Subject: air chuck for our hire tables

We hire out NC rotary tables to machining shops and need a pneumatic three-jaw, self-centring power chuck, size 160, to go on them: 300 a year. Hirers run two shifts, with a few hundred clampings in each, in coolant and chips. Few of them look after what they hire. Greasing must be possible from the front with the chuck on the table, and our fitter must be able to strip it with hand tools.

The table's axis is horizontal and turns without limit at up to 72 rpm. There is no drawbar and no electrical supply. Filtered, oiled air at up to 7 bar arrives in two fixed 8 mm hoses, from a valve that vents both in its middle position.

We need 21 kN of total grip at 7 bar, workpieces up to 15 kg and at least 2 mm of travel per jaw. If the air fails, the part must stay gripped for an hour. A grip taken at 7 bar must release at 4 bar. The operator must see from the front how much jaw travel is left. Bars of 18 mm must be able to pass through the centre.

The faceplate has an 80 mm spigot, 6 mm high, and six M8 threads, 18 mm deep, on a 148 mm circle. A fixed bracket beside it offers two radial M8 screws, 31 and 49 mm in front of the faceplate. Our soft jaws have 1.5 mm, 60° serrations, a 12 mm tongue slot and two M10 bolts 20 mm apart; yours must interchange with them.

Keep within 155 mm from faceplate to jaw tips, 120 mm from the centre line (150 mm for air fittings, on the upper side) and 25 kg with jaws.

You are a workholding machine shop without casting patterns or press dies, so please plan on small batches.

## Design

## What the table leaves to the chuck

The table supplies rotation and nothing else. The chuck therefore needs its own cylinder, a way for air to cross from fixed hoses to a turning body, and something that holds the grip when both lines are vented.

The 21 kN of grip is 7 kN per jaw. It dwarfs a 15 kg workpiece, which weighs 147 N. Speed hardly matters: a 1 kg jaw at 60 mm radius and 72 rpm pulls outward with about 3 N. What wears the chuck is hundreds of clampings a shift in dirty coolant, so the sliding faces are hard, ground and greased.

## Getting 21 kN from 7 bar

A wedge plunger on the centre line drives all three jaws, so they centre together. Levers could do the same, but they would put each 7 kN on a small rounded end. A wedge spreads it over flat flanks.

The piston moves 12.5 mm and each jaw 2.2 mm, which sets the slant at 10°. With greased slides (friction 0.08, or 4.6°) the wedge multiplies by 1/tan(10° + 4.6°) = 3.8. The guideways take some back. The hook pulls up to 27.5 mm behind the face, and a part held 10 mm in front of it tilts the jaw. That costs about 17%, which leaves a gain near 3.2.

The cylinder bore is 130 mm and the stem 45 mm, so the clamping area is 11,680 mm². The lock valve's spring keeps back 0.3 bar: 0.67 N/mm² × 11,680 = 7.8 kN, and 3.2 times that is 25 kN. At the jaw tips, where the jaw tilts more, 22.7 kN is left. A 120 mm bore would leave only about 19 kN there. A larger one crowds the table bolts: their 9 mm holes on the 148 mm circle leave 3 mm of wall beside the cylinder's 133 mm mouth.

A 12.7° slant would do with 9.8 mm of stroke but grip with only about 19 kN at the tips, 2 kN short; the 10° slant makes that 19 × tan 17.3°/tan 14.6° = 22.7 kN. A 20° slant would shorten the stroke further but grip with only 14 kN, even close to the face. An 8° slant needs 15.7 mm of stroke. That takes 3 mm more room twice, in the cylinder and behind the wedge, and comes closer to the angle at which a wedge sticks.

## Air into a turning body

A fixed ring surrounds the body, and the bracket stops it from turning. Three PTFE seals, each pressed inward by an O-ring, separate two air grooves. Two more of the same seals sit near the ring's ends as wipers. Without them only fresh grease would keep coolant out of the bearing lands, and few hirers will see to that. The front wiper makes the ring and its journal 6 mm longer. Thin ball bearings of 160 mm bore are about 20 mm wide each and would still need seals against coolant. The ring runs instead as a greased plain bearing on a hardened 161.9 mm journal, with 0.1 mm of play.

The surface speed is π × 0.162 × 72/60 = 0.61 m/s. The lands between wipers and air seals are 8.7 and 5.4 mm long. An estimated 430 N from weight, hoses and bracket, and up to 10/0.105 = 95 N more at the bracket from the wipers' drag, give 525/(162 × 14.1) = 0.23 MPa. The body's shoulder and the back plate trap the ring with 0.2 mm of end play. These end faces lie outside the wipers, but carry almost no load. Drag, estimated at 15 N m for the air seals and up to 10 N m for the wipers, falls on the table's drive.

## Keeping the grip without air

Springs in front of the piston could keep the full grip, but they would need 7.8 kN. At 4 bar the rear chamber pushes with only 0.37 × 12,780 = 4.7 kN, so the chuck would never open. I trap the air instead.

A double check valve sits in the body in front of the cylinder, between two guideways. Air in one line lifts its own spool and drives a pilot against the other spool, so the far chamber vents. When both lines vent, the filled chamber's spool shuts.

At 4 bar the 14 mm pilot pushes with 154 × 0.4 = 62 N. Against it stand up to 21 N of trapped air on the spool, 1 N of spring and an estimated 21 N of O-ring drag.

## Body, wedge and jaws

The body is 42CrMo4, turned from a sawn billet, drilled and milled, hardened where things run, and ground. Three stepped guideways open at the rim.

The wedge plunger and master jaws are case-hardened 16MnCr5. The wedge's 76 mm head is 25 mm long and has three slanted T-slots. At the end of the stroke each hook still bears in its slot over 12 mm. The two loaded strips are about 4 mm wide, so 10 kN gives 10,000/(2 × 4 × 12) = 104 MPa. The roots that carry the grip have drilled round reliefs against fatigue.

The soft jaws are C45, milled and left soft so that users can bore them. Toughened T-nuts hold them on the 1.5 mm serrations. Three ticks beside each guideway show the travel: one is in sight when the jaw is open, two at the middle and all three when it is closed.

## Keeping chips and coolant out

The front cover and its through tube are turned from one piece of C45 and nickel plated. The tube has a 20 mm bore and passes through wedge and piston into the back plate, so a bar never meets the air space. A sealed plug closes it when no bar is used.

The cover needs a notch for each jaw. A small laser-cut guard rides on the master jaw and covers the open inner end of that notch through the whole stroke. Its two arms reach out beside the soft jaw, and the end of one uncovers the ticks as the jaw closes. A mark on the master jaw itself would lie hidden under the soft jaw's edge. The jaw's tongue slot ends blind toward the centre, so chips can only leave at the rim.

One nipple on the face feeds the ring's lands and a channel behind the guideways. From there holes lead into each master jaw. Every outlet lies under a close-running face, so none bleeds the others.

## Plates, valve parts and bought parts

Back plate, piston plate and seal cover are C45, turned and drilled; the back plate is also ground, because it locates the chuck on the table. The piston stops on the back plate and on the seal cover. Six M5 screws tie it to the stem, at 7.8/6 = 1.3 kN each.

The valve's housing, base and seat are turned brass, and its spools and pilot are stainless. At 300 a year, turning and milling suit all of this and need no patterns or dies.

Screws, O-rings, PTFE seals, taper plugs, grease nipple and elbows for 8 mm tube are bought. There are no cables. The hoses end at the fixed ring.

## Assembly and service

The wedge enters from the rear and is held back while the master jaws slide in from the rim; it then comes forward over their hooks. Seal cover, piston, ring and back plate follow from the rear. The lower half of the valve is assembled on the bench as a cartridge. It drops in from the front, followed by seat, upper spool, spring and seal plug. Front cover, guards, cover plug, mounting bolts, soft jaws and elbows follow in that order.

One chamber always stays charged after venting. Before stripping, the fitter clamps without a part, vents the lines and opens the seal plug slowly, so that the air escapes while the thread still holds. If he skips the clamping, the rear chamber can still press on the back plate, across the 133 mm mouth, with 0.7 × 13,400 = 9.4 kN. It therefore has its own bleed screw, a taper plug in the front face, which he always opens first and just as slowly. It goes back with fresh sealant.

## Check against the brief

- **Grip, 21 kN:** not shown yet: 22.7 kN by calculation at the jaw tips, before seal friction and with an assumed 0.08 on the slides. The 1.7 kN to spare allows the seals 1.7/2.9 = 0.6 kN at the piston, so this is to be tested with a grip gauge. If it falls short, the slant must go down to 8°. Dry slides will grip less: at 0.15 the wedge alone cuts it to 22.7 × tan 14.6°/tan 18.5° = 17.7 kN. Few hirers grease, so the buyer must say who will, and the grip tests must show how often. Each hook carries 10 kN at 104 MPa, so hook wear and release must be tested too, and the fatigue strength of the hook roots worked out.
- **Workpiece, 15 kg:** met; at a friction of 0.1 even 10 kN of grip carries 1 kN, against 147 N of weight.
- **72 rpm without limit:** the layout allows it; ring wear, heat and drag are to be tested. The 5.4 mm front land is the weak spot and depends on regular grease. Whether the table's drive can spare up to 25 N m is a question for the buyer. At 72 rpm that makes about 190 W of heat, for which the bearing's play has to be worked out.
- **Jaw travel, 2 mm:** met, 12.5 × tan 10° = 2.2 mm.
- **Grip held for an hour:** to be tested; it depends on every seal around the trapped air.
- **Release at 4 bar:** met by calculation, 62 N against about 43 N; the O-ring drag is to be tested. The wedge's 10° exceeds the 4.6° of friction, so it doesn't lock, and 4.7 kN pushes it free.
- **Visible travel:** met. The ticks face the front, and the chip guard uncovers them beside the soft jaw.
- **18 mm bar:** met, 20 mm bore with the plug out.
- **Length, 155 mm:** met, 143.7 mm.
- **Radius, 120 and 150 mm:** met, 105 mm for the ring and about 134 mm for the elbows, which sit on the upper side.
- **Mass, 25 kg:** met, about 22 kg.
- **Faceplate, bracket, hoses and soft jaws:** met. The 80 mm recess is 7 mm deep, the ring has M8 threads at 31 and 49 mm, the elbows take 8 mm tube, and the jaws have the 1.5 mm, 60° serrations, 12 mm tongue and M10 bolts 20 mm apart. The mounting bolts reach 15 mm into the 18 mm threads.
- **Greasing and stripping:** greasing is met, from the front. Stripping is met with hand tools, except inside the lock valve: the cartridge has a pressed base and the spools have their O-rings rolled in, so these are changed whole. That point stays open: either the buyer agrees to it, or the base and the spools' rims must be screwed on.
- **Two shifts in coolant and chips:** to be tested. A wiper at each end of the air ring guards its bearing lands, but the end faces outside the wipers run wet, so their wear is to be watched as well.
- **300 a year in small batches:** met, without patterns or dies.

design.py (build123d, millimetres) builds the pieces and their assembly, and ends with product, the parts list, where each made piece names the folder of its shop programs. Its other words: bodies: what moves as one, the first standing still; joins: how the copies of a body hold; joints: a tree, each at 0 in the pose drawn; holds_by: the pair that keeps a setting, or hand, or load; flexible: thin and springy; stops: copies that meet at the end of a range; loops: pins that close a linkage; followers: pushed along until they touch; springs: their two ends; order: each copy with the way it comes from, and how far; show: about six seconds of the product at work; stands: false if it is held, hung or bolted down; mounted: what a wall, door or bench holds; along: threaded on before the wire is fixed; hosted: borne by the machine named in part_of; part_of: the larger machine; carries: the load of its use; yearly: how many are made in a year; spec: the ratings, loads, sizes and flows of such a product; drives: what moves each axis; tools: tool points with their payload. Part 1 of 2:

FILE: design.py
"""Pneumatic three-jaw wedge chuck for NC rotary tables, size 160, with a lock valve and soft jaws.

Heights (_Z) run forward from the rear mounting face. In the chuck's own frame jaw 1 lies along +X.
The jaws stand open, with the piston fully forward.
"""

from math import atan, atan2, cos, degrees, hypot, pi, radians, sin, tan

from build123d import *


# ---------------------------------------------------------------- edges, fits, threads and seals
EDGE, FINE_EDGE = 0.5, 0.2                   # chamfer on seats, spigots and counterbores; on small pieces and thrust faces
LEAD_LONG, LEAD_DEEP = 1.2, 0.5              # lead-in that an O-ring passes
FIT, LOOSE = 0.05, 0.1                       # play of guides and spigots; of faces that a seal bridges
REGISTER, PRESS = 0.01, 0.04                 # play of the back plate's ground register; interference of a press fit
DRILL_POINT = 140
PITCH = {3: 0.5, 4: 0.7, 5: 0.8, 6: 1, 8: 1.25, 10: 1.5}             # ISO coarse threads
CLEARANCE = {3: 3.4, 4: 4.5, 5: 5.5, 8: 9, 10: 11}
CAP_HEAD = {4: (7, 3), 5: (8.5, 4), 8: (13, 6), 10: (16, 8)}         # ISO 4762: head, key
SUNK_HEAD = {3: 6, 5: 11.2, 6: 12}                                   # M3 and M6: JIS B 1111; M5: ISO 10642
GLAND = {1.5: (1.2, 2), 1.78: (1.4, 2.4), 2: (1.6, 2.7), 3: (2.5, 4)}   # O-ring cord: depth and width of its groove

# ---------------------------------------------------------------- main sizes
LENGTH, BODY_D, BODY_CHAMFER = 108, 166, 1
THROUGH_D = 20
JAW_ANGLES = (0, 120, 240)
STROKE, JAW_STROKE = 12.5, 2.2
WEDGE_ANGLE = degrees(atan(JAW_STROKE / STROKE))
AIR_BAR, GRIP_N = 7, 21000                                           # the grip of all three jaws, with greased slides (friction 0.08)

# ---------------------------------------------------------------- table face: 80 H7 recess, six M8 on a 148 circle
RECESS_D, RECESS_DEPTH = 80, 7
BOLT_M, BOLT_LENGTH, BOLT_R, BOLT_OUT = 8, 100, 74, 15               # the heads lie 15 under the face
BOLT_ANGLES = tuple(range(30, 360, 60))
BOLT_SEAT_Z, BOLT_SINK_D = BOLT_LENGTH - BOLT_OUT, 14

# ---------------------------------------------------------------- back plate
PLATE_D, PLATE_T = 175, 8
PLATE_SPIGOT_Z, PLATE_STOP_Z, PLATE_STOP_D = 14, 16, 100             # the piston stops on it
PLATE_SEAL_Z, PLATE_TUBE_SEAL_Z = 10.8, 11.5
PLATE_SCREW_R, PLATE_SCREW_LENGTH = 73, 12
PLATE_SCREW_ANGLES = (10, 105, 135, 225, 255, 345)                   # the first stands off the pattern, so the plate goes on one way only
INNER_M, INNER_SINK_D, INNER_SINK, INNER_TAP = 5, 9.5, 5.4, 11       # screws of back plate, piston and seal cover

# ---------------------------------------------------------------- air ring
RING_D, RING_FRONT_D, RING_REAR_D = 210, 193, 185
RING_REAR_Z, RING_RIM_Z, RING_FRONT_Z = PLATE_T + LOOSE, (12, 58), 68
RING_RIM_ROUND, RING_STEP_ROUND = 2.5, 1.5
RING_BORE, SHOULDER_Z = 162, RING_FRONT_Z + LOOSE                    # a greased plain bearing on the body's hardened journal
RING_MOUTH, JOURNAL_RELIEF_W = 0.3, 1.5                              # both small, to leave the front land and the thrust face wide
RING_ANGLE = 48                                                      # from jaw 1 to the middle of the ports
STAY_M, STAY_DEPTH, STAY_Z, STAY_ANGLES = 8, 10, (31, 49), (0, 90, 180, 270)   # for the bracket that holds the ring
UNCLAMP_Z, CLAMP_Z = 32.3, 47.5
PORTS = ((-15, UNCLAMP_Z), (15, CLAMP_Z))
PORT_D, PORT_PITCH, PORT_DRILL, PORT_TAP, PORT_DEEP = 13.157, 1.337, 11.8, 10.5, 14   # Rc 1/4 to ISO 7-1, tapped parallel as Rp 1/4
PORT_FACE_D, PORT_FACE_R = 18, 104.2
AIR_D, AIR_GROOVE_D, AIR_GROOVE_W = 5, 168, 5.5
ROTARY_PITCH = 14                                                    # leaves a bearing land at each end of the bore
WIPER_Z = (13, 63.5)                                                 # two more of the same seals keep coolant out of the lands
ROTARY_Z = (WIPER_Z[0], *[(UNCLAMP_Z + CLAMP_Z) / 2 + k * ROTARY_PITCH for k in (-1, 0, 1)], WIPER_Z[1])
ROTARY_GROOVE_D, ROTARY_GROOVE_W = 171, 4.2
ROTARY_T, ROTARY_W, ROTARY_CORD = 1.5, 4, 3.53

# ---------------------------------------------------------------- cylinder, piston and seal cover
CYLINDER_D, STEM_D, TUBE_D = 130, 45, 25
MOUTH_D, MOUTH_Z = 133, 21                                           # wider, so that the piston's O-ring clears the air window going in
PISTON_T, PISTON_HUB_D, PISTON_RELIEF, PISTON_POCKET, PISTON_SEAL_AT = 15, 60, 1, 5, 9.5
PISTON_Z = PLATE_STOP_Z + STROKE
PISTON_SCREW_R, PISTON_SCREW_LENGTH = 17.5, 14
SIX = tuple(range(0, 360, 60))
LID_Z, LID_D, LID_T, LID_SPIGOT = PISTON_Z + PISTON_T, 128, 6, 8
LID_SCREW_R, LID_SCREW_LENGTH, LID_SEAL = 52.5, 14, 8.6
CYLINDER_FLOOR_Z = LID_Z + LID_T

# ---------------------------------------------------------------- wedge plunger
WEDGE_D, WEDGE_T, WEDGE_Z = 76, 25, 99.5
WEDGE_LENGTH = WEDGE_Z - (PISTON_Z + PISTON_T - PISTON_POCKET)
WEDGE_SEAL_AT = 19                                                   # from the end of the stem
SLOT_FLOOR, SLOT_LIP, SLOT_FLAT = 18, 25, 33.5                       # square to the slant, from the middle of the front face
SLOT_HEAD_W, SLOT_NECK_W, SLOT_LEAD = 23, 12.6, 1
HOOK_HEAD_W, HOOK_NECK_W, HOOK_ROOT = 22, 12, SLOT_FLAT + 0.5
LIP_RELIEF_D, LIP_RELIEF_Y, HOOK_RELIEF_D = 4, 12, 3                 # drilled along the roots that carry the grip
ROOT_UNDERCUT = 0.3                                                  # under the ground flank, so the wheel never touches a root
# the other inside corners of slots, hooks and guideways are sharp, as the T-slot cutters leave them

# ---------------------------------------------------------------- guideways and master jaws (depths under the front face)
WAY_W, WAY_DEPTH = 31, 18
FLANGE_SLOT_W, FLANGE_SLOT_DEPTH = 45, 31
KEEL_SLOT_W, KEEL_SLOT_DEPTH = 25, 34
FREE = 0.4                                                           # gap at the faces that don't guide
DATUM_R = 41.9                                                       # inner end of the serration; 39.7 when closed
MASTER_LENGTH, MASTER_CORNER = 39, 1.7
MASTER_LEAD = 0.8                                                    # lead-in at the inner end and on the hook
NOSE_LONG, NOSE_ROUND = 7, 3.5                                       # carries the chip guard
RELIEF_W, SHORT_RELIEF_W, RELIEF_DEEP = 3, 2, 0.5                    # grinding reliefs
FLANGE_ROUND = 0.5                                                   # root of each flange, inside the neck's relief
TONGUE_W, TONGUE_END, TONGUE_ROUND = 12, -2.6, 3                     # the slot ends blind in the nose
T_SLOT_W, T_SLOT_LIP, T_SLOT_FLOOR, T_SLOT_CORNER, T_SLOT_END = 19, 7, 16, 2, 6
TICK_FROM, TICK_TO, TICK_DEEP = 16.5, 19, 0.3                        # stroke scale; the chip guard uncovers it as the jaw closes

# ---------------------------------------------------------------- jaw face: serration 1.5 x 60, tongue 12, two M10 at 20
TOOTH_PITCH, TOOTH_ANGLE, TOOTH_DEEP = 1.5, 60, 1.05                 # ground after hardening on the master jaws
TOOTH_W = 2 * TOOTH_DEEP * tan(radians(TOOTH_ANGLE / 2))
MASTER_TOP = 4.5                                                     # above the front face
SOFT_UNDER = MASTER_TOP - 2 * TOOTH_DEEP + TOOTH_PITCH / 2 / tan(radians(TOOTH_ANGLE / 2))   # flank on flank
SOFT_L, SOFT_W, SOFT_H = 72, 31, 32
SOFT_NOSE_W, SOFT_BEVEL, SOFT_RELIEF_L, SOFT_RELIEF, SOFT_SLOT = 12, 30, 16.5, 2, 5
JAW_BOLT_M, JAW_BOLT_LENGTH, JAW_BOLT_X, JAW_BOLT_SPACING = 10, 25, 37, 20
JAW_SINK_D, JAW_BOLT_SEAT = 17.5, 12.5
JAW_SETTING = 6.25                                                   # datum to inner bolt: 4.75 to 9.25
NUT_W, NUT_HEAD, NUT_H, NUT_END, NUT_CORNER, NUT_NOSE = 18, 7.5, 22, 7, 1.5, 5.5

# ---------------------------------------------------------------- front cover, chip guards and cover plug
COVER_D, COVER_T, COVER_TUBE_Z = 97, 8, RECESS_DEPTH + 0.5
COVER_NOTCH_R, COVER_NOTCH_W, COVER_NOTCH_ROUND = 32, 31.3, 3
COVER_M, COVER_SCREW_LENGTH, COVER_SCREW_R, COVER_SINK_D, COVER_SINK, COVER_TAP = 4, 10, 43, 8, 4.3, 8
COVER_SCREW_ANGLES = tuple(a + 60 for a in JAW_ANGLES)
GUARD_R, GUARD_L, GUARD_W, GUARD_T, GUARD_BEVEL = 26.5, 26, 39.5, 3, 0.8
GUARD_GAP = 0.15                                                     # it rides with its master jaw, so far over the cover
GUARD_NOTCH, GUARD_NOTCH_W, GUARD_ROUND = 15.1, 31.5, 0.6            # round the master jaw's shoulder
GUARD_NUT_NOTCH, GUARD_NUT_W = DATUM_R + TONGUE_END - GUARD_R, 12.6  # clears the T-nut at its innermost setting
GUARD_M, GUARD_SCREW_LENGTH, GUARD_TAP, GUARD_SCREW_X, GUARD_SCREW_Y = 3, 8, 6, 11.6, 10.5
BUNG_T, BUNG_SEAL_AT, BUNG_M, BUNG_SCREW_LENGTH, BUNG_TAP = 18, 9, 6, 10, 11.5

# ---------------------------------------------------------------- lock valve
VALVE_R, VALVE_ANGLE = 67.5, 60
PLUG_D, PLUG_HEAD, PLUG_T, PLUG_KEY, PLUG_SOCKET, PLUG_PILOT = 27, 3, 12, 6, 5, (6.1, 7)
PLUG_M, PLUG_PITCH, PLUG_NECK_D, PLUG_SEAL_D, PLUG_SEAL_W = 22, 1, 20.4, 23.6, 2.7
PLUG_TAP, PLUG_BORE = 13.5, 17.5
VALVE_LEAD, VALVE_LEAD_ANGLE = 0.4, 30                               # lead-ins of the bores that O-rings enter
VALVE_D, CHAMBER_D, CHAMBER_H, SEAT_D, SEAT_T, PILOT_D, PILOT_ROOM = 20, 12, 8, 4, 2, 14, 14
HOUSING_BORES = (18, 19)                                             # stepped, so that no O-ring rubs over a window going in
BASE_D, BASE_T, BASE_H, BASE_BOSS_D = 15, 3, 4, 7.5                  # shuts the lower spool and its spring into the housing
BASE_ROOM_D, BASE_ROOM, BASE_HOLE_R, BASE_HOLE_D = 13, 1.5, 5, 2
LOWER_SEAT_Z = BASE_H + CHAMBER_H                                    # from the housing's foot
VALVE_END_PLAY = 0.2                                                 # the plug tightens on its head, and never on the brass
HOUSING_H, UPPER_SEAT_H = LOWER_SEAT_Z + SEAT_T + PILOT_ROOM, SEAT_T + CHAMBER_H - VALVE_END_PLAY
VALVE_Z = LENGTH - PLUG_T - CHAMBER_H - SEAT_T - HOUSING_H
VALVE_MID_Z = VALVE_Z + HOUSING_H - PILOT_ROOM / 2
WAIST_D, LOWER_WAIST_D, WAIST_W, CROSS_D = 17.5, 16.5, 4, 2.5
HOUSING_SEALS, HOUSING_PORTS = (10.5, 20.5), (15.6, 26)              # from its foot: unclamp line, clamp line
UPPER_SEAL, UPPER_PORT = 2.2, 6.5
LIFT, PILOT_GAP = 1.2, 0.2
SPOOL_CORD, SPOOL_BOSS_D, SPOOL_GROOVE_D, SPOOL_GROOVE_DEEP = 1.5, 4.1, 7.8, 1.25
SPOOL_RIM_T, SPOOL_MOUTH_D, SPOOL_LIP = 0.5, 6.6, 0.1                # the rim is rolled over the O-ring, down to this mouth
SPOOL_FLATS, SPOOL_CUP_D, SPOOL_CUP_Z = 9.5, 6.5, 2.3
PILOT_T, PILOT_PIN_D, PILOT_LENGTH, PILOT_GROOVE_D = 5, 2, PILOT_ROOM + 2 * (SEAT_T - PILOT_GAP), 11.4   # a light squeeze, for low drag
SPRING_D, SPRING_WIRE, SPRING_COILS, SPRING_FREE = 6, 0.4, 4, 8      # 0.7 N as fitted
SPRING_FITTED = CHAMBER_H - SPOOL_CUP_Z
VALVE_LOSS_BAR = 0.3                                                 # a spool lifts against its spring at this pressure

# ---------------------------------------------------------------- air passages in the body
DUCT_R, DUCT_D, DUCT_SPREAD, RISER_R = 73, 6, 11.5, 52.5
INLETS = tuple((VALVE_ANGLE + side * DUCT_SPREAD, z, VALVE_Z + port)   # angle, height at the journal, height at the valve
               for side, z, port in zip((-1, 1), (UNCLAMP_Z, CLAMP_Z), HOUSING_PORTS))
RISER_Z = VALVE_Z + HOUSING_H + UPPER_PORT
WINDOW_W, WINDOW_D, WINDOW_OFFSET = 3, 16, 6.5                       # crescents that join the ducts to the valve bore
REAR_WINDOW_D, REAR_WINDOW_R = 25, 60                                # crescent into the rear chamber
BLEED_ANGLE = 300                                                    # a taper plug in the face bleeds the rear chamber
TAPER_M, TAPER_PITCH, TAPER_LENGTH, TAPER_KEY, TAPER_TAP = 8, 1, 8, 4, 7
TAPER_SINK_D, TAPER_SINK, TAPER_IN = 9, 4.5, 5                       # a plug locks 4 to 5.5 in, and its big end stays under the joint face

# ---------------------------------------------------------------- grease
# The nipple feeds a duct along the body. Two outlets lead from it to the air ring's lands, and a slanted hole to a channel
# all round the seal cover's spigot. A hole rises from the channel under each master jaw, whose own holes lead on to its flanges,
# neck and hook. Each outlet lies under a close-running face, so none bleeds the others.
GREASE_R, GREASE_ANGLE, GREASE_SINK_D, GREASE_SINK = 74, 180, 15, 11
NIPPLE_M, NIPPLE_TAP, NIPPLE_THREAD, NIPPLE_H, NIPPLE_KEY, NIPPLE_HEAD_D = 6, 7.5, 5.5, 10.5, 7, 6.5   # DIN 71412 A
GREASE_DUCT_Z, GREASE_D, GREASE_FINE_D = 76, 2.5, 1.5
FRONT_OUTLET_Z, FRONT_OUTLET_D, REAR_OUTLET_Z = 58.2, 3, 21.3
FLUTE_LONG = 4.5                                                     # spreads it along the rear land, and ends short of the wiper
CHANNEL_Z, CHANNEL_D, CHANNEL_W = 54.7, 94, 2
FEED_R, FEED_D = 46, 4
JAW_POCKET_D, JAW_FEED_D, JAW_FEED_TOP, FLANGE_FEED_Z, FLANGE_HOLE_D = 6, 3, -21, -23, 2
FLANGE_GROOVE_X, FLANGE_GROOVE_Y, VEE_DEEP = (2, 34), 18.8, 0.8
NECK_GROOVE_X, NECK_GROOVE_Z, NECK_GROOVE_W, NECK_CUTTER_D = (2, 32), -10.5, 1.8, 25
HOOK_FEED_AT, HOOK_FEED_Y = -24, 8.7                                 # along the slant, where the hook is always in its slot

# ---------------------------------------------------------------- push-in elbow, R 1/4 to 8 tube
ELBOW_IN, ELBOW_SHOWN, ELBOW_KEY, ELBOW_HEX, ELBOW_H = 7.5, 4, 14, 5.5, 21
ELBOW_NECK_D, ELBOW_NECK, ELBOW_BAND_D, ELBOW_BAND, ELBOW_BLEND = 12.5, 1, 13.7, 2, 0.8
ELBOW_BORE, ELBOW_STEM_D, ELBOW_STEM, ELBOW_LEG_D, ELBOW_SOCKET_D = 6, 8, 5, 10.5, 14
ELBOW_SOCKET_X, ELBOW_RIM, COLLAR_X, COLLAR_T, COLLAR_SIZE, COLLAR_STEM_D = (6.5, 19.5), 1.5, 22, 1.5, (16.5, 13.5), 9.5
RIM_SLEEVE_D, RIM_SLEEVE, COLLAR_BARB, HOSE_D, SEALANT_D = 11.5, 3, 0.5, 8, 15


# ================================================================ features that several pieces share
def polar(r, angle):
    return r * cos(radians(angle)), r * sin(radians(angle))


def circle_of(r, angles, z):
    return Locations(*[(*polar(r, a), z) for a in angles])


def radial(r, angle, z):
    """A place on a rim: its Z points outward and its X along the rim."""
    return Rot(0, 0, angle) * Plane((r, 0, z), x_dir=(0, 1, 0), z_dir=(1, 0, 0)).location


def from_behind(r, angle, z):
    return Pos(*polar(r, angle), z) * Rot(180, 0, 0)


def section(points, plane=Plane.XZ):
    with BuildSketch(plane) as sketch:
        Polygon(*points, align=None)
    return sketch.sketch


def both_sides(half):
    """An outline that is symmetric about its first axis."""
    return [*half, *[(u, -v) for u, v in reversed(half)]]


def turned(outside, inside=()):
    """Revolves an outside and a bore, both as (radius, height) from rear to front."""
    inside = inside or [(0, outside[0][1]), (0, outside[-1][1])]
    revolve(section([*outside, *reversed(inside)]), Axis.Z)


def groove(face_d, root_d, z, width):
    z0, z1 = z - width / 2, z + width / 2
    revolve(section([(face_d / 2, z0), (root_d / 2, z0), (root_d / 2, z1), (face_d / 2, z1)]), Axis.Z, mode=Mode.SUBTRACT)


def shaft_gland(bore_d, cord, z):
    return bore_d, bore_d - 2 * GLAND[cord][0], z, GLAND[cord][1]


def bore_gland(bore_d, cord, z):
    return bore_d, bore_d + 2 * GLAND[cord][0], z, GLAND[cord][1]


def point_of(d):
    return d / 2 / tan(radians(DRILL_POINT / 2))


def core_of(m, pitch=None):
    return round(m - (pitch or PITCH[m]) + 0.01, 1)


def stepped(*steps, mouth=0, point=False):
    """A hole downward from z = 0, as (diameter, depth) for each step; mouth is its chamfer."""
    outline, top = [(0, 0)] + [(steps[0][0] / 2 + mouth, 0)] * bool(mouth), mouth
    for d, depth in steps:
        outline += [(d / 2, -top), (d / 2, -depth)]
        top = depth
    with BuildPart() as hole:
        revolve(section([*outline, (0, -top - point * point_of(steps[-1][0]))]), Axis.Z)
    return hole.part


def tapped(m, depth, pitch=None):
    """The steps of a blind tapped hole, drilled three pitches deeper than its thread."""
    return (m, depth), (core_of(m, pitch), depth + 3 * (pitch or PITCH[m]))


def drill(*steps, mouth=0, point=True):
    add(stepped(*steps, mouth=mouth, point=point), mode=Mode.SUBTRACT)


def serration(first, count, z, way):
    """V grooves across a jaw, from the face at z into the metal."""
    with BuildSketch(Plane.XZ) as grooves:
        with Locations(*[(first + k * TOOTH_PITCH, z) for k in range(count)]):
            Polygon((-TOOTH_W / 2, 0), (TOOTH_W / 2, 0), (0, way * TOOTH_DEEP), align=None)
    extrude(grooves.sketch, SOFT_W, both=True, mode=Mode.SUBTRACT)


def make_vee(start, end, deep):
    """An engraved groove along Y, with the cutter's cone at each end."""
    with BuildPart() as vee:
        with Locations((0, start), (0, end)):
            Cone(0, deep, deep, align=DOWN)
        extrude(section([(-deep, 0), (0, -deep), (deep, 0)], Plane.XZ.offset(-start)), end - start, dir=(0, 1, 0))
    return vee.part


def lead_in(face, path, size):
    """A 45 degree chamfer along a path in the plane of a face, with the metal on its left."""
    for a, b in zip(path, path[1:]):
        start, end = face.from_local_coords(a), face.from_local_coords(b)
        way = (end - start).normalized()
        across = Plane(start, x_dir=face.z_dir.cross(way), z_dir=way)
        extrude(section([(size, 0), (-EDGE, 0), (-EDGE, -size - EDGE)], across), (end - start).length, dir=way, mode=Mode.SUBTRACT)


def hex_socket(key, top, depth):
    with BuildSketch(Plane.XY.offset(top)) as socket:
        RegularPolygon(key / 2, 6, major_radius=False)
    extrude(socket.sketch, -depth, mode=Mode.SUBTRACT)


def slant(x, z):
    """The section square to the wedge's slant, about the middle of its front face: X outward, Y across."""
    c, s = polar(1, WEDGE_ANGLE)
    return Plane((x, 0, z), x_dir=(c, 0, s), z_dir=(-s, 0, c))


UP = (Align.CENTER, Align.CENTER, Align.MIN)
DOWN = (Align.CENTER, Align.CENTER, Align.MAX)
OUTWARD = (Align.MIN, Align.CENTER, Align.MAX)

# ================================================================ body
JOURNAL_R = (RING_BORE - LOOSE) / 2
BODY_OUTSIDE = [(JOURNAL_R - 2 * LEAD_DEEP, PLATE_T), (JOURNAL_R, PLATE_T + 2 * LEAD_LONG), (JOURNAL_R, SHOULDER_Z),
                (BODY_D / 2 - FINE_EDGE, SHOULDER_Z), (BODY_D / 2, SHOULDER_Z + FINE_EDGE),
                (BODY_D / 2, LENGTH - BODY_CHAMFER), (BODY_D / 2 - BODY_CHAMFER, LENGTH)]
BODY_INSIDE = [(MOUTH_D / 2 + LEAD_DEEP, PLATE_T), (MOUTH_D / 2, PLATE_T + LEAD_LONG), (MOUTH_D / 2, MOUTH_Z),
               (CYLINDER_D / 2 + 1.5 * LEAD_DEEP, MOUTH_Z), (CYLINDER_D / 2, MOUTH_Z + 1.5 * LEAD_LONG), (CYLINDER_D / 2, CYLINDER_FLOOR_Z),
               (WEDGE_D / 2 + LEAD_DEEP, CYLINDER_FLOOR_Z), (WEDGE_D / 2, CYLINDER_FLOOR_Z + LEAD_LONG),
               (WEDGE_D / 2, LENGTH - COVER_T), (COVER_D / 2, LENGTH - COVER_T), (COVER_D / 2, LENGTH)]
JOURNAL_RELIEF = (2 * JOURNAL_R, 2 * (JOURNAL_R - RELIEF_DEEP), SHOULDER_Z - JOURNAL_RELIEF_W / 2, JOURNAL_RELIEF_W)
CYLINDER_RELIEF = (CYLINDER_D, CYLINDER_D + 2 * RELIEF_DEEP, CYLINDER_FLOOR_Z - RELIEF_W / 2, RELIEF_W)
GREASE_CHANNEL = (WEDGE_D, CHANNEL_D, CHANNEL_Z, CHANNEL_W)
OUTLET_RUN, OUTLET_FALL = JOURNAL_R - FEED_R, FRONT_OUTLET_Z - CHANNEL_Z
FRONT_OUTLET = radial(JOURNAL_R, GREASE_ANGLE, FRONT_OUTLET_Z) * Rot(-degrees(atan2(OUTLET_FALL, OUTLET_RUN)), 0, 0) * Pos(0, 0, EDGE)
FRONT_OUTLET_LONG = hypot(OUTLET_RUN, OUTLET_FALL) + EDGE
TAPER_ANGLES = (*[VALVE_ANGLE + k * DUCT_SPREAD for k in (-1, 0, 1)], GREASE_ANGLE)
PLUG_SEAT = ((TAPER_SINK_D, TAPER_SINK), *tapped(TAPER_M, TAPER_SINK + TAPER_TAP, TAPER_PITCH))
VALVE_XY = polar(VALVE_R, VALVE_ANGLE)
VALVE_LEAD_LONG = VALVE_LEAD / tan(radians(VALVE_LEAD_ANGLE))
STEP_DEPTHS = [LENGTH - VALVE_Z - port + WAIST_W / 2 for port in reversed(HOUSING_PORTS)]
VALVE_STEPS = list(zip((VALVE_D, *reversed(HOUSING_BORES)), (PLUG_BORE, *STEP_DEPTHS), (*STEP_DEPTHS, LENGTH - VALVE_Z)))   # bore, from, to
VALVE_LEADS = [(PLUG_SEAL_D, PLUG_HEAD), *[step[:2] for step in VALVE_STEPS]]
TICKS = tuple(GUARD_R + GUARD_L + TICK_DEEP - k * JAW_STROKE / 2 for k in range(3))


def window_centre(r, angle):
    """The middle of the crescent that reaches from the valve bore to the duct at that place."""
    toward = (Vector(*polar(r, angle)) - Vector(*VALVE_XY)).normalized() * WINDOW_OFFSET
    return VALVE_XY[0] + toward.X, VALVE_XY[1] + toward.Y


WINDOWS = [(*window_centre(DUCT_R, angle), z) for angle, _, z in INLETS] + [(*window_centre(RISER_R, VALVE_ANGLE), RISER_Z)]


def make_body():
    with BuildPart() as body:
        turned(BODY_OUTSIDE, BODY_INSIDE)
        for each in (JOURNAL_RELIEF, CYLINDER_RELIEF, GREASE_CHANNEL):
            groove(*each)
        # three stepped guideways, each with its stroke scale
        for angle in JAW_ANGLES:
            with Locations(Pos(0, 0, LENGTH) * Rot(0, 0, angle)):
                Box(BODY_D, WAY_W, WAY_DEPTH, align=OUTWARD, mode=Mode.SUBTRACT)
                Box(BODY_D, KEEL_SLOT_W, KEEL_SLOT_DEPTH, align=OUTWARD, mode=Mode.SUBTRACT)
                with Locations((0, 0, -WAY_DEPTH)):
                    Box(BODY_D, FLANGE_SLOT_W, FLANGE_SLOT_DEPTH - WAY_DEPTH, align=OUTWARD, mode=Mode.SUBTRACT)
                with Locations(*[(r, 0) for r in TICKS]):
                    add(make_vee(TICK_FROM, TICK_TO, TICK_DEEP), mode=Mode.SUBTRACT)
        # bolt and screw holes
        with circle_of(BOLT_R, BOLT_ANGLES, LENGTH):
            drill((BOLT_SINK_D, LENGTH - BOLT_SEAT_Z), (CLEARANCE[BOLT_M], LENGTH), mouth=EDGE)
        with circle_of(COVER_SCREW_R, COVER_SCREW_ANGLES, LENGTH - COVER_T):
            drill(*tapped(COVER_M, COVER_TAP))
        with Locations(*[from_behind(PLATE_SCREW_R, a, PLATE_T) for a in PLATE_SCREW_ANGLES],
                       *[from_behind(LID_SCREW_R, a, CYLINDER_FLOOR_Z) for a in BOLT_ANGLES]):
            drill(*tapped(INNER_M, INNER_TAP))
        # lock valve bore and its three windows
        with Locations((*VALVE_XY, LENGTH)):
            drill((PLUG_D, PLUG_HEAD), (PLUG_SEAL_D, PLUG_HEAD + PLUG_SEAL_W), (PLUG_M, PLUG_TAP),
                  (PLUG_M - PLUG_PITCH, PLUG_BORE), *[(bore, to) for bore, _, to in VALVE_STEPS], point=False)
        for bore, depth in VALVE_LEADS:
            with Locations((*VALVE_XY, LENGTH - depth)):
                Cone(bore / 2, bore / 2 + VALVE_LEAD, VALVE_LEAD_LONG, align=DOWN, mode=Mode.SUBTRACT)
        with Locations(*WINDOWS):
            Cylinder(WINDOW_D / 2, WINDOW_W, mode=Mode.SUBTRACT)
        # both lines, from the journal to the valve
        for angle, journal_z, valve_z in INLETS:
            with Locations(from_behind(DUCT_R, angle, PLATE_T)):
                drill(*PLUG_SEAT, (DUCT_D, valve_z + WINDOW_W / 2 - PLATE_T))
            with Locations(radial(JOURNAL_R, angle, journal_z)):
                drill((AIR_D, JOURNAL_R - DUCT_R))
        # from the foot of the valve to the rear chamber, and from its head to the front chamber
        with Locations(from_behind(DUCT_R, VALVE_ANGLE, PLATE_T)):
            drill(*PLUG_SEAT, (AIR_D, VALVE_Z - PLATE_T))
        with circle_of(REAR_WINDOW_R, (VALVE_ANGLE, BLEED_ANGLE), MOUTH_Z - WINDOW_W / 2):
            Cylinder(REAR_WINDOW_D / 2, WINDOW_W, mode=Mode.SUBTRACT)
        # from the face to the rear chamber, for the bleed screw
        with Locations((*polar(DUCT_R, BLEED_ANGLE), LENGTH)):
            drill(*PLUG_SEAT, (AIR_D, LENGTH - MOUTH_Z + WINDOW_W))
        with Locations(from_behind(RISER_R, VALVE_ANGLE, CYLINDER_FLOOR_Z)):
            drill((DUCT_D, RISER_Z + WINDOW_W / 2 - CYLINDER_FLOOR_Z))
        # grease: nipple and duct
        with Locations((*polar(GREASE_R, GREASE_ANGLE), LENGTH)):
            drill((GREASE_SINK_D, GREASE_SINK), *tapped(NIPPLE_M, GREASE_SINK + NIPPLE_TAP), mouth=EDGE)
            drill((GREASE_D, LENGTH - GREASE_DUCT_Z))
        with Locations(from_behind(DUCT_R, GREASE_ANGLE, PLATE_T)):
            drill(*PLUG_SEAT, (DUCT_D, GREASE_DUCT_Z - PLATE_T))
        # outlets on both lands of the journal; the front one goes on to the channel
        with Locations(FRONT_OUTLET):
            drill((FRONT_OUTLET_D, FRONT_OUTLET_LONG))
        with Locations(radial(JOURNAL_R, GREASE_ANGLE, REAR_OUTLET_Z)):
            drill((GREASE_FINE_D, JOURNAL_R - DUCT_R))
        with Locations(radial(JOURNAL_R + FINE_EDGE, GREASE_ANGLE, REAR_OUTLET_Z)):
            add(make_vee(-FLUTE_LONG, 0, VEE_DEEP), mode=Mode.SUBTRACT)
        # from the channel to the floor of each guideway
        with circle_of(FEED_R, JAW_ANGLES, LENGTH - KEEL_SLOT_DEPTH):
            drill((FEED_D, LENGTH - KEEL_SLOT_DEPTH - CHANNEL_Z))
    return body.part


# ================================================================ air ring
RING_OUTSIDE = [(RING_REAR_D / 2, RING_REAR_Z), (RING_REAR_D / 2, RING_RIM_Z[0]), (RING_D / 2, RING_RIM_Z[0]),
                (RING_D / 2, RING_RIM_Z[1]), (RING_FRONT_D / 2, RING_RIM_Z[1]), (RING_FRONT_D / 2, RING_FRONT_Z)]
RING_ROUNDS = [RING_STEP_ROUND] * 3 + [RING_RIM_ROUND] + [RING_STEP_ROUND] * 2
RING_INSIDE = [(RING_BORE / 2 + EDGE, RING_REAR_Z), (RING_BORE / 2, RING_REAR_Z + EDGE),
               (RING_BORE / 2, RING_FRONT_Z - RING_MOUTH), (RING_BORE / 2 + RING_MOUTH, RING_FRONT_Z)]
RING_GROOVES = ([(RING_BORE, ROTARY_GROOVE_D, z, ROTARY_GROOVE_W) for z in ROTARY_Z]
                + [(RING_BORE, AIR_GROOVE_D, z, AIR_GROOVE_W) for _, z in PORTS])


def make_air_ring():
    with BuildPart() as ring:
        with BuildSketch(Plane.XZ) as profile:
            Polygon(*RING_OUTSIDE, *reversed(RING_INSIDE), align=None)
            for corner, radius in zip(RING_OUTSIDE, RING_ROUNDS):
                fillet(profile.vertices().sort_by_distance(corner)[0], radius)
        revolve(axis=Axis.Z)
        for each in RING_GROOVES:
            groove(*each)
        with Locations(*[radial(RING_D / 2, a, z) for a in STAY_ANGLES for z in STAY_Z]):
            drill(*tapped(STAY_M, STAY_DEPTH), mouth=EDGE)
        with Locations(*[radial(PORT_FACE_R, a, z) for a, z in PORTS]):
            Cylinder(PORT_FACE_D / 2, PORT_FACE_D, align=UP, mode=Mode.SUBTRACT)
            drill((PORT_D, PORT_TAP), (PORT_DRILL, PORT_DEEP))
            drill((AIR_D, PORT_FACE_R - RING_BORE / 2))
    return ring.part


# ================================================================ back plate: both faces, recess and spigot are ground true to each other
SPIGOT_R = (MOUTH_D - REGISTER) / 2
PLATE_OUTSIDE = [(PLATE_D / 2 - EDGE, 0), (PLATE_D / 2, EDGE), (PLATE_D / 2, PLATE_T - EDGE), (PLATE_D / 2 - EDGE, PLATE_T),
                 (SPIGOT_R, PLATE_T), (SPIGOT_R, PLATE_SPIGOT_Z - EDGE), (SPIGOT_R - EDGE, PLATE_SPIGOT_Z),
                 (PLATE_STOP_D / 2, PLATE_SPIGOT_Z), (PLATE_STOP_D / 2 - (PLATE_STOP_Z - PLATE_SPIGOT_Z), PLATE_STOP_Z)]
PLATE_INSIDE = [(RECESS_D / 2 + EDGE, 0), (RECESS_D / 2, EDGE), (RECESS_D / 2, RECESS_DEPTH), (TUBE_D / 2, RECESS_DEPTH),
                (TUBE_D / 2, PLATE_STOP_Z - LEAD_LONG), (TUBE_D / 2 + LEAD_DEEP, PLATE_STOP_Z)]
PLATE_GLANDS = shaft_gland(MOUTH_D, 2, PLATE_SEAL_Z), bore_gland(TUBE_D, 2, PLATE_TUBE_SEAL_Z)
RECESS_RELIEF = (RECESS_D, RECESS_D + 2 * RELIEF_DEEP, RECESS_DEPTH - SHORT_RELIEF_W / 2, SHORT_RELIEF_W)


def make_back_plate():
    with BuildPart() as plate:
        turned(PLATE_OUTSIDE, PLATE_INSIDE)
        for each in (*PLATE_GLANDS, RECESS_RELIEF):
            groove(*each)
        with circle_of(BOLT_R, BOLT_ANGLES, PLATE_T):
            Hole(CLEARANCE[BOLT_M] / 2)
        with Locations(*[from_behind(PLATE_SCREW_R, a, 0) for a in PLATE_SCREW_ANGLES]):
            CounterBoreHole(CLEARANCE[INNER_M] / 2, INNER_SINK_D / 2, INNER_SINK)
    return plate.part


# ================================================================ piston plate: its hub stops on both cylinder ends, and leaves a gap for the air
PISTON_R, PISTON_BORE = (CYLINDER_D - LOOSE) / 2, TUBE_D + 1
PISTON_OUTSIDE = [(PISTON_HUB_D / 2, 0), (PISTON_HUB_D / 2 + PISTON_RELIEF, PISTON_RELIEF),
                  (PISTON_R - 2 * EDGE, PISTON_RELIEF), (PISTON_R, PISTON_RELIEF + 2 * EDGE),
                  (PISTON_R, PISTON_T - PISTON_RELIEF - 2 * EDGE), (PISTON_R - 2 * EDGE, PISTON_T - PISTON_RELIEF),
                  (PISTON_HUB_D / 2 + PISTON_RELIEF, PISTON_T - PISTON_RELIEF), (PISTON_HUB_D / 2, PISTON_T)]
PISTON_INSIDE = [(STEM_D / 2 + EDGE, 0), (STEM_D / 2, EDGE), (STEM_D / 2, INNER_SINK),
                 (PISTON_BORE / 2, INNER_SINK), (PISTON_BORE / 2, PISTON_T - PISTON_POCKET),
                 (STEM_D / 2, PISTON_T - PISTON_POCKET), (STEM_D / 2, PISTON_T - EDGE), (STEM_D / 2 + EDGE, PISTON_T)]
PISTON_STEM_SEAL = PISTON_T - PISTON_POCKET / 2
PISTON_GLANDS = shaft_gland(CYLINDER_D, 3, PISTON_SEAL_AT), bore_gland(STEM_D, 1.5, PISTON_STEM_SEAL)


def make_piston_plate():
    with BuildPart() as piston:
        turned(PISTON_OUTSIDE, PISTON_INSIDE)
        for each in PISTON_GLANDS:
            groove(*each)
        with circle_of(PISTON_SCREW_R, SIX, PISTON_T):
            Hole(CLEARANCE[INNER_M] / 2)
    return piston.part


# ================================================================ seal cover: parts the front chamber from the wedge, and closes the grease channel
WEDGE_R, LID_H = (WEDGE_D - FIT) / 2, LID_T + LID_SPIGOT
LID_OUTSIDE = [(LID_D / 2 - EDGE, 0), (LID_D / 2, EDGE), (LID_D / 2, LID_T - EDGE), (LID_D / 2 - EDGE, LID_T),
               (WEDGE_R, LID_T), (WEDGE_R, LID_H - EDGE), (WEDGE_R - EDGE, LID_H)]
LID_INSIDE = [(STEM_D / 2 + EDGE, 0), (STEM_D / 2, EDGE), (STEM_D / 2, LID_H - LEAD_LONG), (STEM_D / 2 + LEAD_DEEP, LID_H)]
LID_STEM_SEAL = LID_H / 2
LID_GLANDS = shaft_gland(WEDGE_D, 1.78, LID_SEAL), bore_gland(STEM_D, 3, LID_STEM_SEAL)
LID_SUNK = 0.2                                                       # screw heads lie under its face


def make_seal_cover():
    with BuildPart() as lid:
        turned(LID_OUTSIDE, LID_INSIDE)
        for each in LID_GLANDS:
            groove(*each)
        with Locations(*[from_behind(LID_SCREW_R, a, 0) for a in BOLT_ANGLES]):
            CounterSinkHole(CLEARANCE[INNER_M] / 2, SUNK_HEAD[INNER_M] / 2 + LID_SUNK, counter_sink_angle=90)
        # an air hole between each two screws, so that one meets the riser however the cover is fitted
        with circle_of(RISER_R, SIX, LID_T):
            Hole(CLEARANCE[INNER_M] / 2)
    return lid.part


# ================================================================ wedge plunger; z = 0 is its front face
STEM_R = (STEM_D - FIT) / 2
WEDGE_OUTSIDE = [(STEM_R - LEAD_DEEP, -WEDGE_LENGTH), (STEM_R, LEAD_LONG - WEDGE_LENGTH), (STEM_R, -WEDGE_T),
                 (WEDGE_R - EDGE, -WEDGE_T), (WEDGE_R, EDGE - WEDGE_T), (WEDGE_R, -2 * EDGE), (WEDGE_R - 2 * EDGE, 0)]
WEDGE_INSIDE = [(TUBE_D / 2 + EDGE, -WEDGE_LENGTH), (TUBE_D / 2, EDGE - WEDGE_LENGTH),
                (TUBE_D / 2, -2 * EDGE), (TUBE_D / 2 + 2 * EDGE, 0)]
WEDGE_GLAND = bore_gland(TUBE_D, 2, WEDGE_SEAL_AT - WEDGE_LENGTH)
STEM_RELIEF = (STEM_D, 2 * (STEM_R - RELIEF_DEEP), -WEDGE_T - RELIEF_W / 2, RELIEF_W)
SLOT_MOUTH = tuple(depth / cos(radians(WEDGE_ANGLE)) for depth in (SLOT_FLOOR, SLOT_LIP))   # in the front face
LIP_RELIEFS = [(SLOT_LIP + ROOT_UNDERCUT - LIP_RELIEF_D / 2, side * LIP_RELIEF_Y) for side in (1, -1)]


def make_wedge_slot():
    outline = both_sides([(SLOT_FLOOR, SLOT_HEAD_W / 2), (SLOT_LIP, SLOT_HEAD_W / 2), (SLOT_LIP, SLOT_NECK_W / 2),
                          (SLOT_FLAT, SLOT_NECK_W / 2), (SLOT_FLAT, WEDGE_D / 3), (WEDGE_D, WEDGE_D / 3)])
    with BuildPart() as slot:
        extrude(section(outline, slant(0, 0)), 2 * WEDGE_T, both=True)
        # a round relief along the root of each lip
        with Locations(slant(0, 0)), Locations(*LIP_RELIEFS):
            Cylinder(LIP_RELIEF_D / 2, 4 * WEDGE_T)
        split(bisect_by=Plane.XY.offset(-WEDGE_T))
        # lead-in for the hook
        with BuildSketch():
            with Locations((sum(SLOT_MOUTH) / 2, 0)):
                RectangleRounded(SLOT_MOUTH[1] - SLOT_MOUTH[0] + 2 * SLOT_LEAD, SLOT_HEAD_W + 2 * SLOT_LEAD, 2 * SLOT_LEAD)
        extrude(amount=-1.5 * SLOT_LEAD, taper=45)
    return slot.part


def make_wedge_plunger():
    with BuildPart() as wedge:
        turned(WEDGE_OUTSIDE, WEDGE_INSIDE)
        for each in (WEDGE_GLAND, STEM_RELIEF):
            groove(*each)
        with Locations(*[Rot(0, 0, a) for a in JAW_ANGLES]):
            add(make_wedge_slot(), mode=Mode.SUBTRACT)
        with Locations(*[from_behind(PISTON_SCREW_R, a, -WEDGE_LENGTH) for a in SIX]):
            drill(*tapped(INNER_M, INNER_TAP))
    return wedge.part


# ================================================================ master jaw; x = 0 is its datum, z = 0 the chuck's face
NECK_Y, FLANGE_Y, KEEL_Y = (WAY_W - FIT) / 2, FLANGE_SLOT_W / 2 - FREE, KEEL_SLOT_W / 2 - FREE
FLANGE_TOP, FLANGE_UNDER, KEEL_UNDER = -WAY_DEPTH - FIT / 2, -FLANGE_SLOT_DEPTH + FIT / 2, -KEEL_SLOT_DEPTH + FIT
HOOK_TOP = WEDGE_Z - LENGTH
HOOK_FACE, HOOK_FLANK = SLOT_FLOOR + FIT / 2, SLOT_LIP - FIT / 2
HOOK_RELIEFS = [(HOOK_FLANK - ROOT_UNDERCUT + HOOK_RELIEF_D / 2, side * HOOK_NECK_W / 2) for side in (1, -1)]
GUARD_SCREWS = [(GUARD_SCREW_X, side * GUARD_SCREW_Y) for side in (1, -1)]
NOSE_SCREWS = [(GUARD_R + x - DATUM_R, y) for x, y in GUARD_SCREWS]
FEED_X = FEED_R - DATUM_R + JAW_STROKE / 2                           # over the body's grease hole at mid-stroke
HOOK_FEED_LONG = (FEED_X + DATUM_R + HOOK_FEED_AT * sin(radians(WEDGE_ANGLE))) / cos(radians(WEDGE_ANGLE)) - HOOK_FACE
# slanted grease holes from the keel's pocket to each flange and each side of the neck: place and length
JAW_RAYS = [(Pos(FEED_X, 0, KEEL_UNDER) * Rot(180 - side * degrees(atan2(y, z - KEEL_UNDER)), 0, 0), hypot(y, z - KEEL_UNDER) + past)
            for y, z, past in ((FLANGE_GROOVE_Y, FLANGE_FEED_Z, 0), (NECK_Y, NECK_GROOVE_Z, GREASE_D)) for side in (1, -1)]


def hook_plane(depth):
    """A face along the hook that looks toward the axis: X runs up the slant."""
    plane = slant(-DATUM_R, HOOK_TOP)
    return Plane(plane.origin + plane.x_dir * depth, x_dir=plane.z_dir, z_dir=-plane.x_dir)


def up_slant(depth, z):
    """Where that face meets a height."""
    return (z - HOOK_TOP - depth * sin(radians(WEDGE_ANGLE))) / cos(radians(WEDGE_ANGLE))


# the edges that enter the guideway first, on both sides, and the edge of the hook that enters the wedge first
ENTRY = [(up_slant(HOOK_ROOT, z), y) for z, y in ((HOOK_TOP + 1, NECK_Y), (FLANGE_TOP, NECK_Y), (FLANGE_TOP, FLANGE_Y),
                                                  (FLANGE_UNDER, FLANGE_Y), (FLANGE_UNDER, KEEL_Y), (KEEL_UNDER - 1, KEEL_Y))]
MASTER_LEADS = [(HOOK_ROOT, ENTRY), (HOOK_ROOT, [(x, -y) for x, y in reversed(ENTRY)]),
                (HOOK_FACE, [(up_slant(HOOK_FACE, KEEL_UNDER), y) for y in (KEEL_Y, -KEEL_Y)])]

def make_master_jaw():
    back = DATUM_R - SLOT_FLOOR
    with BuildPart() as jaw:
        # keel, flanges and neck
        cross = both_sides([(KEEL_UNDER, KEEL_Y), (FLANGE_UNDER, KEEL_Y), (FLANGE_UNDER, FLANGE_Y), (FLANGE_TOP, FLANGE_Y),
                            (FLANGE_TOP, NECK_Y - RELIEF_DEEP), (FLANGE_TOP + RELIEF_W, NECK_Y - RELIEF_DEEP),
                            (FLANGE_TOP + RELIEF_W, NECK_Y), (HOOK_TOP, NECK_Y)])
        with BuildSketch(Plane.YZ.offset(-back)) as profile:
            Polygon(*[(y, z) for z, y in cross], align=None)
            for side in (1, -1):
                fillet(profile.vertices().sort_by_distance((side * (NECK_Y - RELIEF_DEEP), FLANGE_TOP))[0], FLANGE_ROUND)
        extrude(amount=back + MASTER_LENGTH, dir=(1, 0, 0))
        # the flanges' outer corners stay inside the body's rim
        for side in (1, -1):
            corner = [(MASTER_LENGTH, side * NECK_Y), (MASTER_LENGTH - MASTER_CORNER, side * FLANGE_Y), (MASTER_LENGTH, side * FLANGE_Y)]
            extrude(section(corner, Plane.XY), -KEEL_UNDER, dir=(0, 0, -1), mode=Mode.SUBTRACT)
        # slanted T-shaped hook
        around = both_sides([(HOOK_FACE, HOOK_HEAD_W / 2), (HOOK_FLANK, HOOK_HEAD_W / 2), (HOOK_FLANK, HOOK_NECK_W / 2),
                             (HOOK_ROOT, HOOK_NECK_W / 2), (HOOK_ROOT, FLANGE_SLOT_W), (0, FLANGE_SLOT_W)])
        extrude(section(around, slant(-DATUM_R, HOOK_TOP)), 2 * WEDGE_T, both=True, mode=Mode.SUBTRACT)
        # a round relief along the root of each flank
        with Locations(slant(-DATUM_R, HOOK_TOP)), Locations(*HOOK_RELIEFS):
            Cylinder(HOOK_RELIEF_D / 2, 4 * WEDGE_T, mode=Mode.SUBTRACT)
        for depth, path in MASTER_LEADS:
            lead_in(hook_plane(depth), path, MASTER_LEAD)
        # nose, with the threads of the chip guard, and serrated top
        with BuildSketch(Plane.XY.offset(HOOK_TOP)) as nose:
            with Locations((-NOSE_LONG, 0)):
                Rectangle(NOSE_LONG + MASTER_LENGTH, 2 * NECK_Y, align=(Align.MIN, Align.CENTER))
            fillet(nose.vertices().group_by(Axis.X)[0], NOSE_ROUND)
        extrude(amount=GUARD_GAP - HOOK_TOP)
        with Locations(*[(x, y, GUARD_GAP) for x, y in NOSE_SCREWS]):
            drill(*tapped(GUARD_M, GUARD_TAP))
        with Locations((0, 0, MASTER_TOP)):
            Box(MASTER_LENGTH, 2 * NECK_Y, MASTER_TOP - GUARD_GAP, align=OUTWARD)
        serration(TOOTH_PITCH / 2, round(MASTER_LENGTH / TOOTH_PITCH), MASTER_TOP, -1)
        # T-slot with chamfered floor corners; it is closed toward the wedge, so chips can only leave at the rim
        head = [(0, -T_SLOT_FLOOR), (T_SLOT_W / 2 - T_SLOT_CORNER, -T_SLOT_FLOOR), (T_SLOT_W / 2, T_SLOT_CORNER - T_SLOT_FLOOR),
                (T_SLOT_W / 2, -T_SLOT_LIP), (0, -T_SLOT_LIP)]
        end = Plane.YZ.offset(T_SLOT_END)
        revolve(section(head, end), Axis((T_SLOT_END, 0, 0), (0, 0, 1)), mode=Mode.SUBTRACT)
        extrude(section(head[1:-1] + [(-y, z) for y, z in reversed(head[1:-1])], end), MASTER_LENGTH, dir=(1, 0, 0), mode=Mode.SUBTRACT)
        with BuildSketch(Plane.XY.offset(MASTER_TOP)):
            with Locations((TONGUE_END, 0)):
                RectangleRounded(2 * MASTER_LENGTH, TONGUE_W, TONGUE_ROUND, align=(Align.MIN, Align.CENTER))
        extrude(amount=-MASTER_TOP - T_SLOT_LIP, mode=Mode.SUBTRACT)
        # grease: the pocket in the keel, and the holes that start from it
        with Locations(from_behind(FEED_X, 0, KEEL_UNDER)):
            drill((JAW_FEED_D, JAW_FEED_TOP - KEEL_UNDER), mouth=(JAW_POCKET_D - JAW_FEED_D) / 2)
        for place, long in JAW_RAYS:
            with Locations(place):
                drill((GREASE_D, long))
        # a hole through each flange joins the closed grooves in its two bearing faces
        with Locations(*[(FEED_X, side * FLANGE_GROOVE_Y, FLANGE_TOP) for side in (1, -1)]):
            drill((FLANGE_HOLE_D, FLANGE_TOP - FLANGE_UNDER))
        with Locations(*[Pos(0, side * FLANGE_GROOVE_Y, z) * Rot(over, 0, -90)
                         for side in (1, -1) for z, over in ((FLANGE_TOP, 0), (FLANGE_UNDER, 180))]):
            add(make_vee(*FLANGE_GROOVE_X, VEE_DEEP), mode=Mode.SUBTRACT)
        # a groove along each side of the neck
        with BuildSketch(Plane.XY.offset(NECK_GROOVE_Z)):
            with Locations(*[(sum(NECK_GROOVE_X) / 2, side * (NECK_Y - RELIEF_DEEP + NECK_CUTTER_D / 2)) for side in (1, -1)]):
                SlotCenterToCenter(NECK_GROOVE_X[1] - NECK_GROOVE_X[0], NECK_CUTTER_D)
        extrude(amount=NECK_GROOVE_W / 2, both=True, mode=Mode.SUBTRACT)
        # a groove across the hook's face, and a hole from each end of it to a flank
        with Locations(hook_plane(HOOK_FACE).location * Pos(HOOK_FEED_AT, 0)):
            drill((GREASE_D, HOOK_FEED_LONG))
            add(make_vee(-HOOK_FEED_Y, HOOK_FEED_Y, VEE_DEEP), mode=Mode.SUBTRACT)
            with Locations((0, HOOK_FEED_Y), (0, -HOOK_FEED_Y)):
                drill((GREASE_FINE_D, HOOK_FLANK - HOOK_FACE))
    return jaw.part


# ================================================================ T-nut; z = 0 is its shoulder, x = 0 the inner bolt
# Its pointed nose leads it into the master jaw, and the chamfers of its tongue into the soft jaw.
NUT_TONGUE_Y = (TONGUE_W - FIT) / 2
NUT_PLAN = both_sides([(-NUT_END, NUT_W / 2 - NUT_NOSE), (NUT_NOSE - NUT_END, NUT_W / 2), (JAW_BOLT_SPACING + NUT_END, NUT_W / 2)])


def make_t_nut():
    with BuildPart() as nut:
        cross = both_sides([(-NUT_HEAD, NUT_W / 2 - NUT_CORNER), (NUT_CORNER - NUT_HEAD, NUT_W / 2), (0, NUT_W / 2),
                            (0, NUT_TONGUE_Y), (NUT_H - NUT_HEAD - EDGE, NUT_TONGUE_Y), (NUT_H - NUT_HEAD, NUT_TONGUE_Y - EDGE)])
        extrude(section([(y, z) for z, y in cross], Plane.YZ.offset(-NUT_END)), JAW_BOLT_SPACING + 2 * NUT_END, dir=(1, 0, 0))
        extrude(section(NUT_PLAN, Plane.XY), NUT_H, both=True, mode=Mode.INTERSECT)
        with Locations((0, 0), (JAW_BOLT_SPACING, 0)):
            Hole(JAW_BOLT_M / 2)
    return nut.part


# ================================================================ soft jaw; x = 0 is its nose, z = 0 the tips of its teeth
SOFT_PLAN = both_sides([(0, SOFT_NOSE_W / 2), ((SOFT_W - SOFT_NOSE_W) / 2 * tan(radians(SOFT_BEVEL)), SOFT_W / 2), (SOFT_L, SOFT_W / 2)])
SOFT_BOLTS = (JAW_BOLT_X, JAW_BOLT_X + JAW_BOLT_SPACING)
SOFT_TEETH = round((SOFT_L - SOFT_RELIEF_L) / TOOTH_PITCH)
SOFT_EDGE = 0.3


def make_soft_jaw():
    with BuildPart() as jaw:
        extrude(section(SOFT_PLAN, Plane.XY), SOFT_H, dir=(0, 0, 1))
        chamfer(jaw.edges().group_by(Axis.Z)[-1], SOFT_EDGE)
        # the nose is relieved where it passes over the front cover
        with Locations((0, 0, SOFT_RELIEF)):
            Box(SOFT_RELIEF_L, SOFT_W, SOFT_RELIEF, align=OUTWARD, mode=Mode.SUBTRACT)
        with Locations((0, 0, SOFT_SLOT)):
            Box(SOFT_L, TONGUE_W, SOFT_SLOT, align=OUTWARD, mode=Mode.SUBTRACT)
        serration(SOFT_RELIEF_L + TOOTH_PITCH / 2, SOFT_TEETH, 0, 1)
        with Locations(*[(x, 0, SOFT_H) for x in SOFT_BOLTS]):
            drill((JAW_SINK_D, SOFT_H - JAW_BOLT_SEAT), (CLEARANCE[JAW_BOLT_M], SOFT_H), mouth=EDGE)
    return jaw.part


# ================================================================ front cover with the through tube; z = 0 is its face
COVER_R, TUBE_R, COVER_LENGTH = (COVER_D - LOOSE) / 2, (TUBE_D - LOOSE) / 2, LENGTH - COVER_TUBE_Z
COVER_OUTSIDE = [(TUBE_R - LEAD_DEEP, -COVER_LENGTH), (TUBE_R, LEAD_LONG - COVER_LENGTH), (TUBE_R, -COVER_T),
                 (COVER_R - EDGE, -COVER_T), (COVER_R, EDGE - COVER_T), (COVER_R, -FINE_EDGE), (COVER_R - FINE_EDGE, 0)]
COVER_INSIDE = [(THROUGH_D / 2 + EDGE, -COVER_LENGTH), (THROUGH_D / 2, EDGE - COVER_LENGTH),
                (THROUGH_D / 2, -LEAD_LONG), (THROUGH_D / 2 + LEAD_DEEP, 0)]


def make_front_cover():
    with BuildPart() as cover:
        turned(COVER_OUTSIDE, COVER_INSIDE)
        with BuildSketch():
            with PolarLocations(COVER_NOTCH_R, len(JAW_ANGLES)):
                RectangleRounded(COVER_D / 2, COVER_NOTCH_W, COVER_NOTCH_ROUND, align=(Align.MIN, Align.CENTER))
        extrude(amount=-COVER_T, mode=Mode.SUBTRACT)
        with circle_of(COVER_SCREW_R, COVER_SCREW_ANGLES, 0):
            CounterBoreHole(CLEARANCE[COVER_M] / 2, COVER_SINK_D / 2, COVER_SINK)
    return cover.part


# ================================================================ chip guard; x = 0 is its inner edge
# It is screwed on the master jaw's nose, and covers the front cover's notch through the whole stroke.
def make_chip_guard():
    with BuildPart() as guard:
        Box(GUARD_L, GUARD_W, GUARD_T, align=(Align.MIN, Align.CENTER, Align.MIN))
        chamfer(guard.edges().group_by(Axis.Z)[-1], GUARD_BEVEL)
        with BuildSketch():
            for start, width in ((GUARD_NOTCH, GUARD_NOTCH_W), (GUARD_NUT_NOTCH, GUARD_NUT_W)):
                with Locations((start, 0)):
                    RectangleRounded(GUARD_L, width, GUARD_ROUND, align=(Align.MIN, Align.CENTER))
        extrude(amount=GUARD_T, mode=Mode.SUBTRACT)
        with Locations(*[(x, y, GUARD_T) for x, y in GUARD_SCREWS]):
            CounterSinkHole(CLEARANCE[GUARD_M] / 2, SUNK_HEAD[GUARD_M] / 2, counter_sink_angle=90)
    return guard.part


# ================================================================ cover plug
# Its flared rim stops in the tube's lead-in, and its O-ring keeps it in. Its screw fills the thread that it is pulled by.
# The screw goes in last, greased and at 0.1 N m, so the O-ring's grip (0.17 N m at least) is enough to undo it.
BUNG_R = (THROUGH_D - FIT) / 2
BUNG_OUTSIDE = [(BUNG_R - EDGE, -BUNG_T), (BUNG_R, EDGE - BUNG_T), (BUNG_R, -LEAD_LONG * (1 + FIT / 2 / LEAD_DEEP)), (THROUGH_D / 2 + LEAD_DEEP, 0)]
BUNG_GLAND = shaft_gland(THROUGH_D, 2, -BUNG_SEAL_AT)


def make_cover_plug():
    with BuildPart() as plug:
        turned(BUNG_OUTSIDE)
        groove(*BUNG_GLAND)
        drill(*tapped(BUNG_M, BUNG_TAP), mouth=(SUNK_HEAD[BUNG_M] - BUNG_M) / 2)
    return plug.part


# ================================================================ lock valve
# Air in one line lifts its own spool, and drives the pilot against the other spool, which lets the far chamber vent.
# A grip taken at 7 bar is freed by 3: the pilot then gives 46 N, against 21 on the spool, 1 of the spring and up to 21 of O-ring drag.
# When the line is vented, its spring and the trapped air shut the spool of the filled chamber, and the chuck keeps its grip.
# The pilot's O-ring keeps it where it was, so the far chamber stays open.
# Housing, lower spool, spring, base and pilot are put together on the bench; a hook in the cross holes draws this cartridge out.
PLUG_R, PLUG_THREAD_Z = (PLUG_D - LOOSE) / 2, -PLUG_HEAD - PLUG_SEAL_W
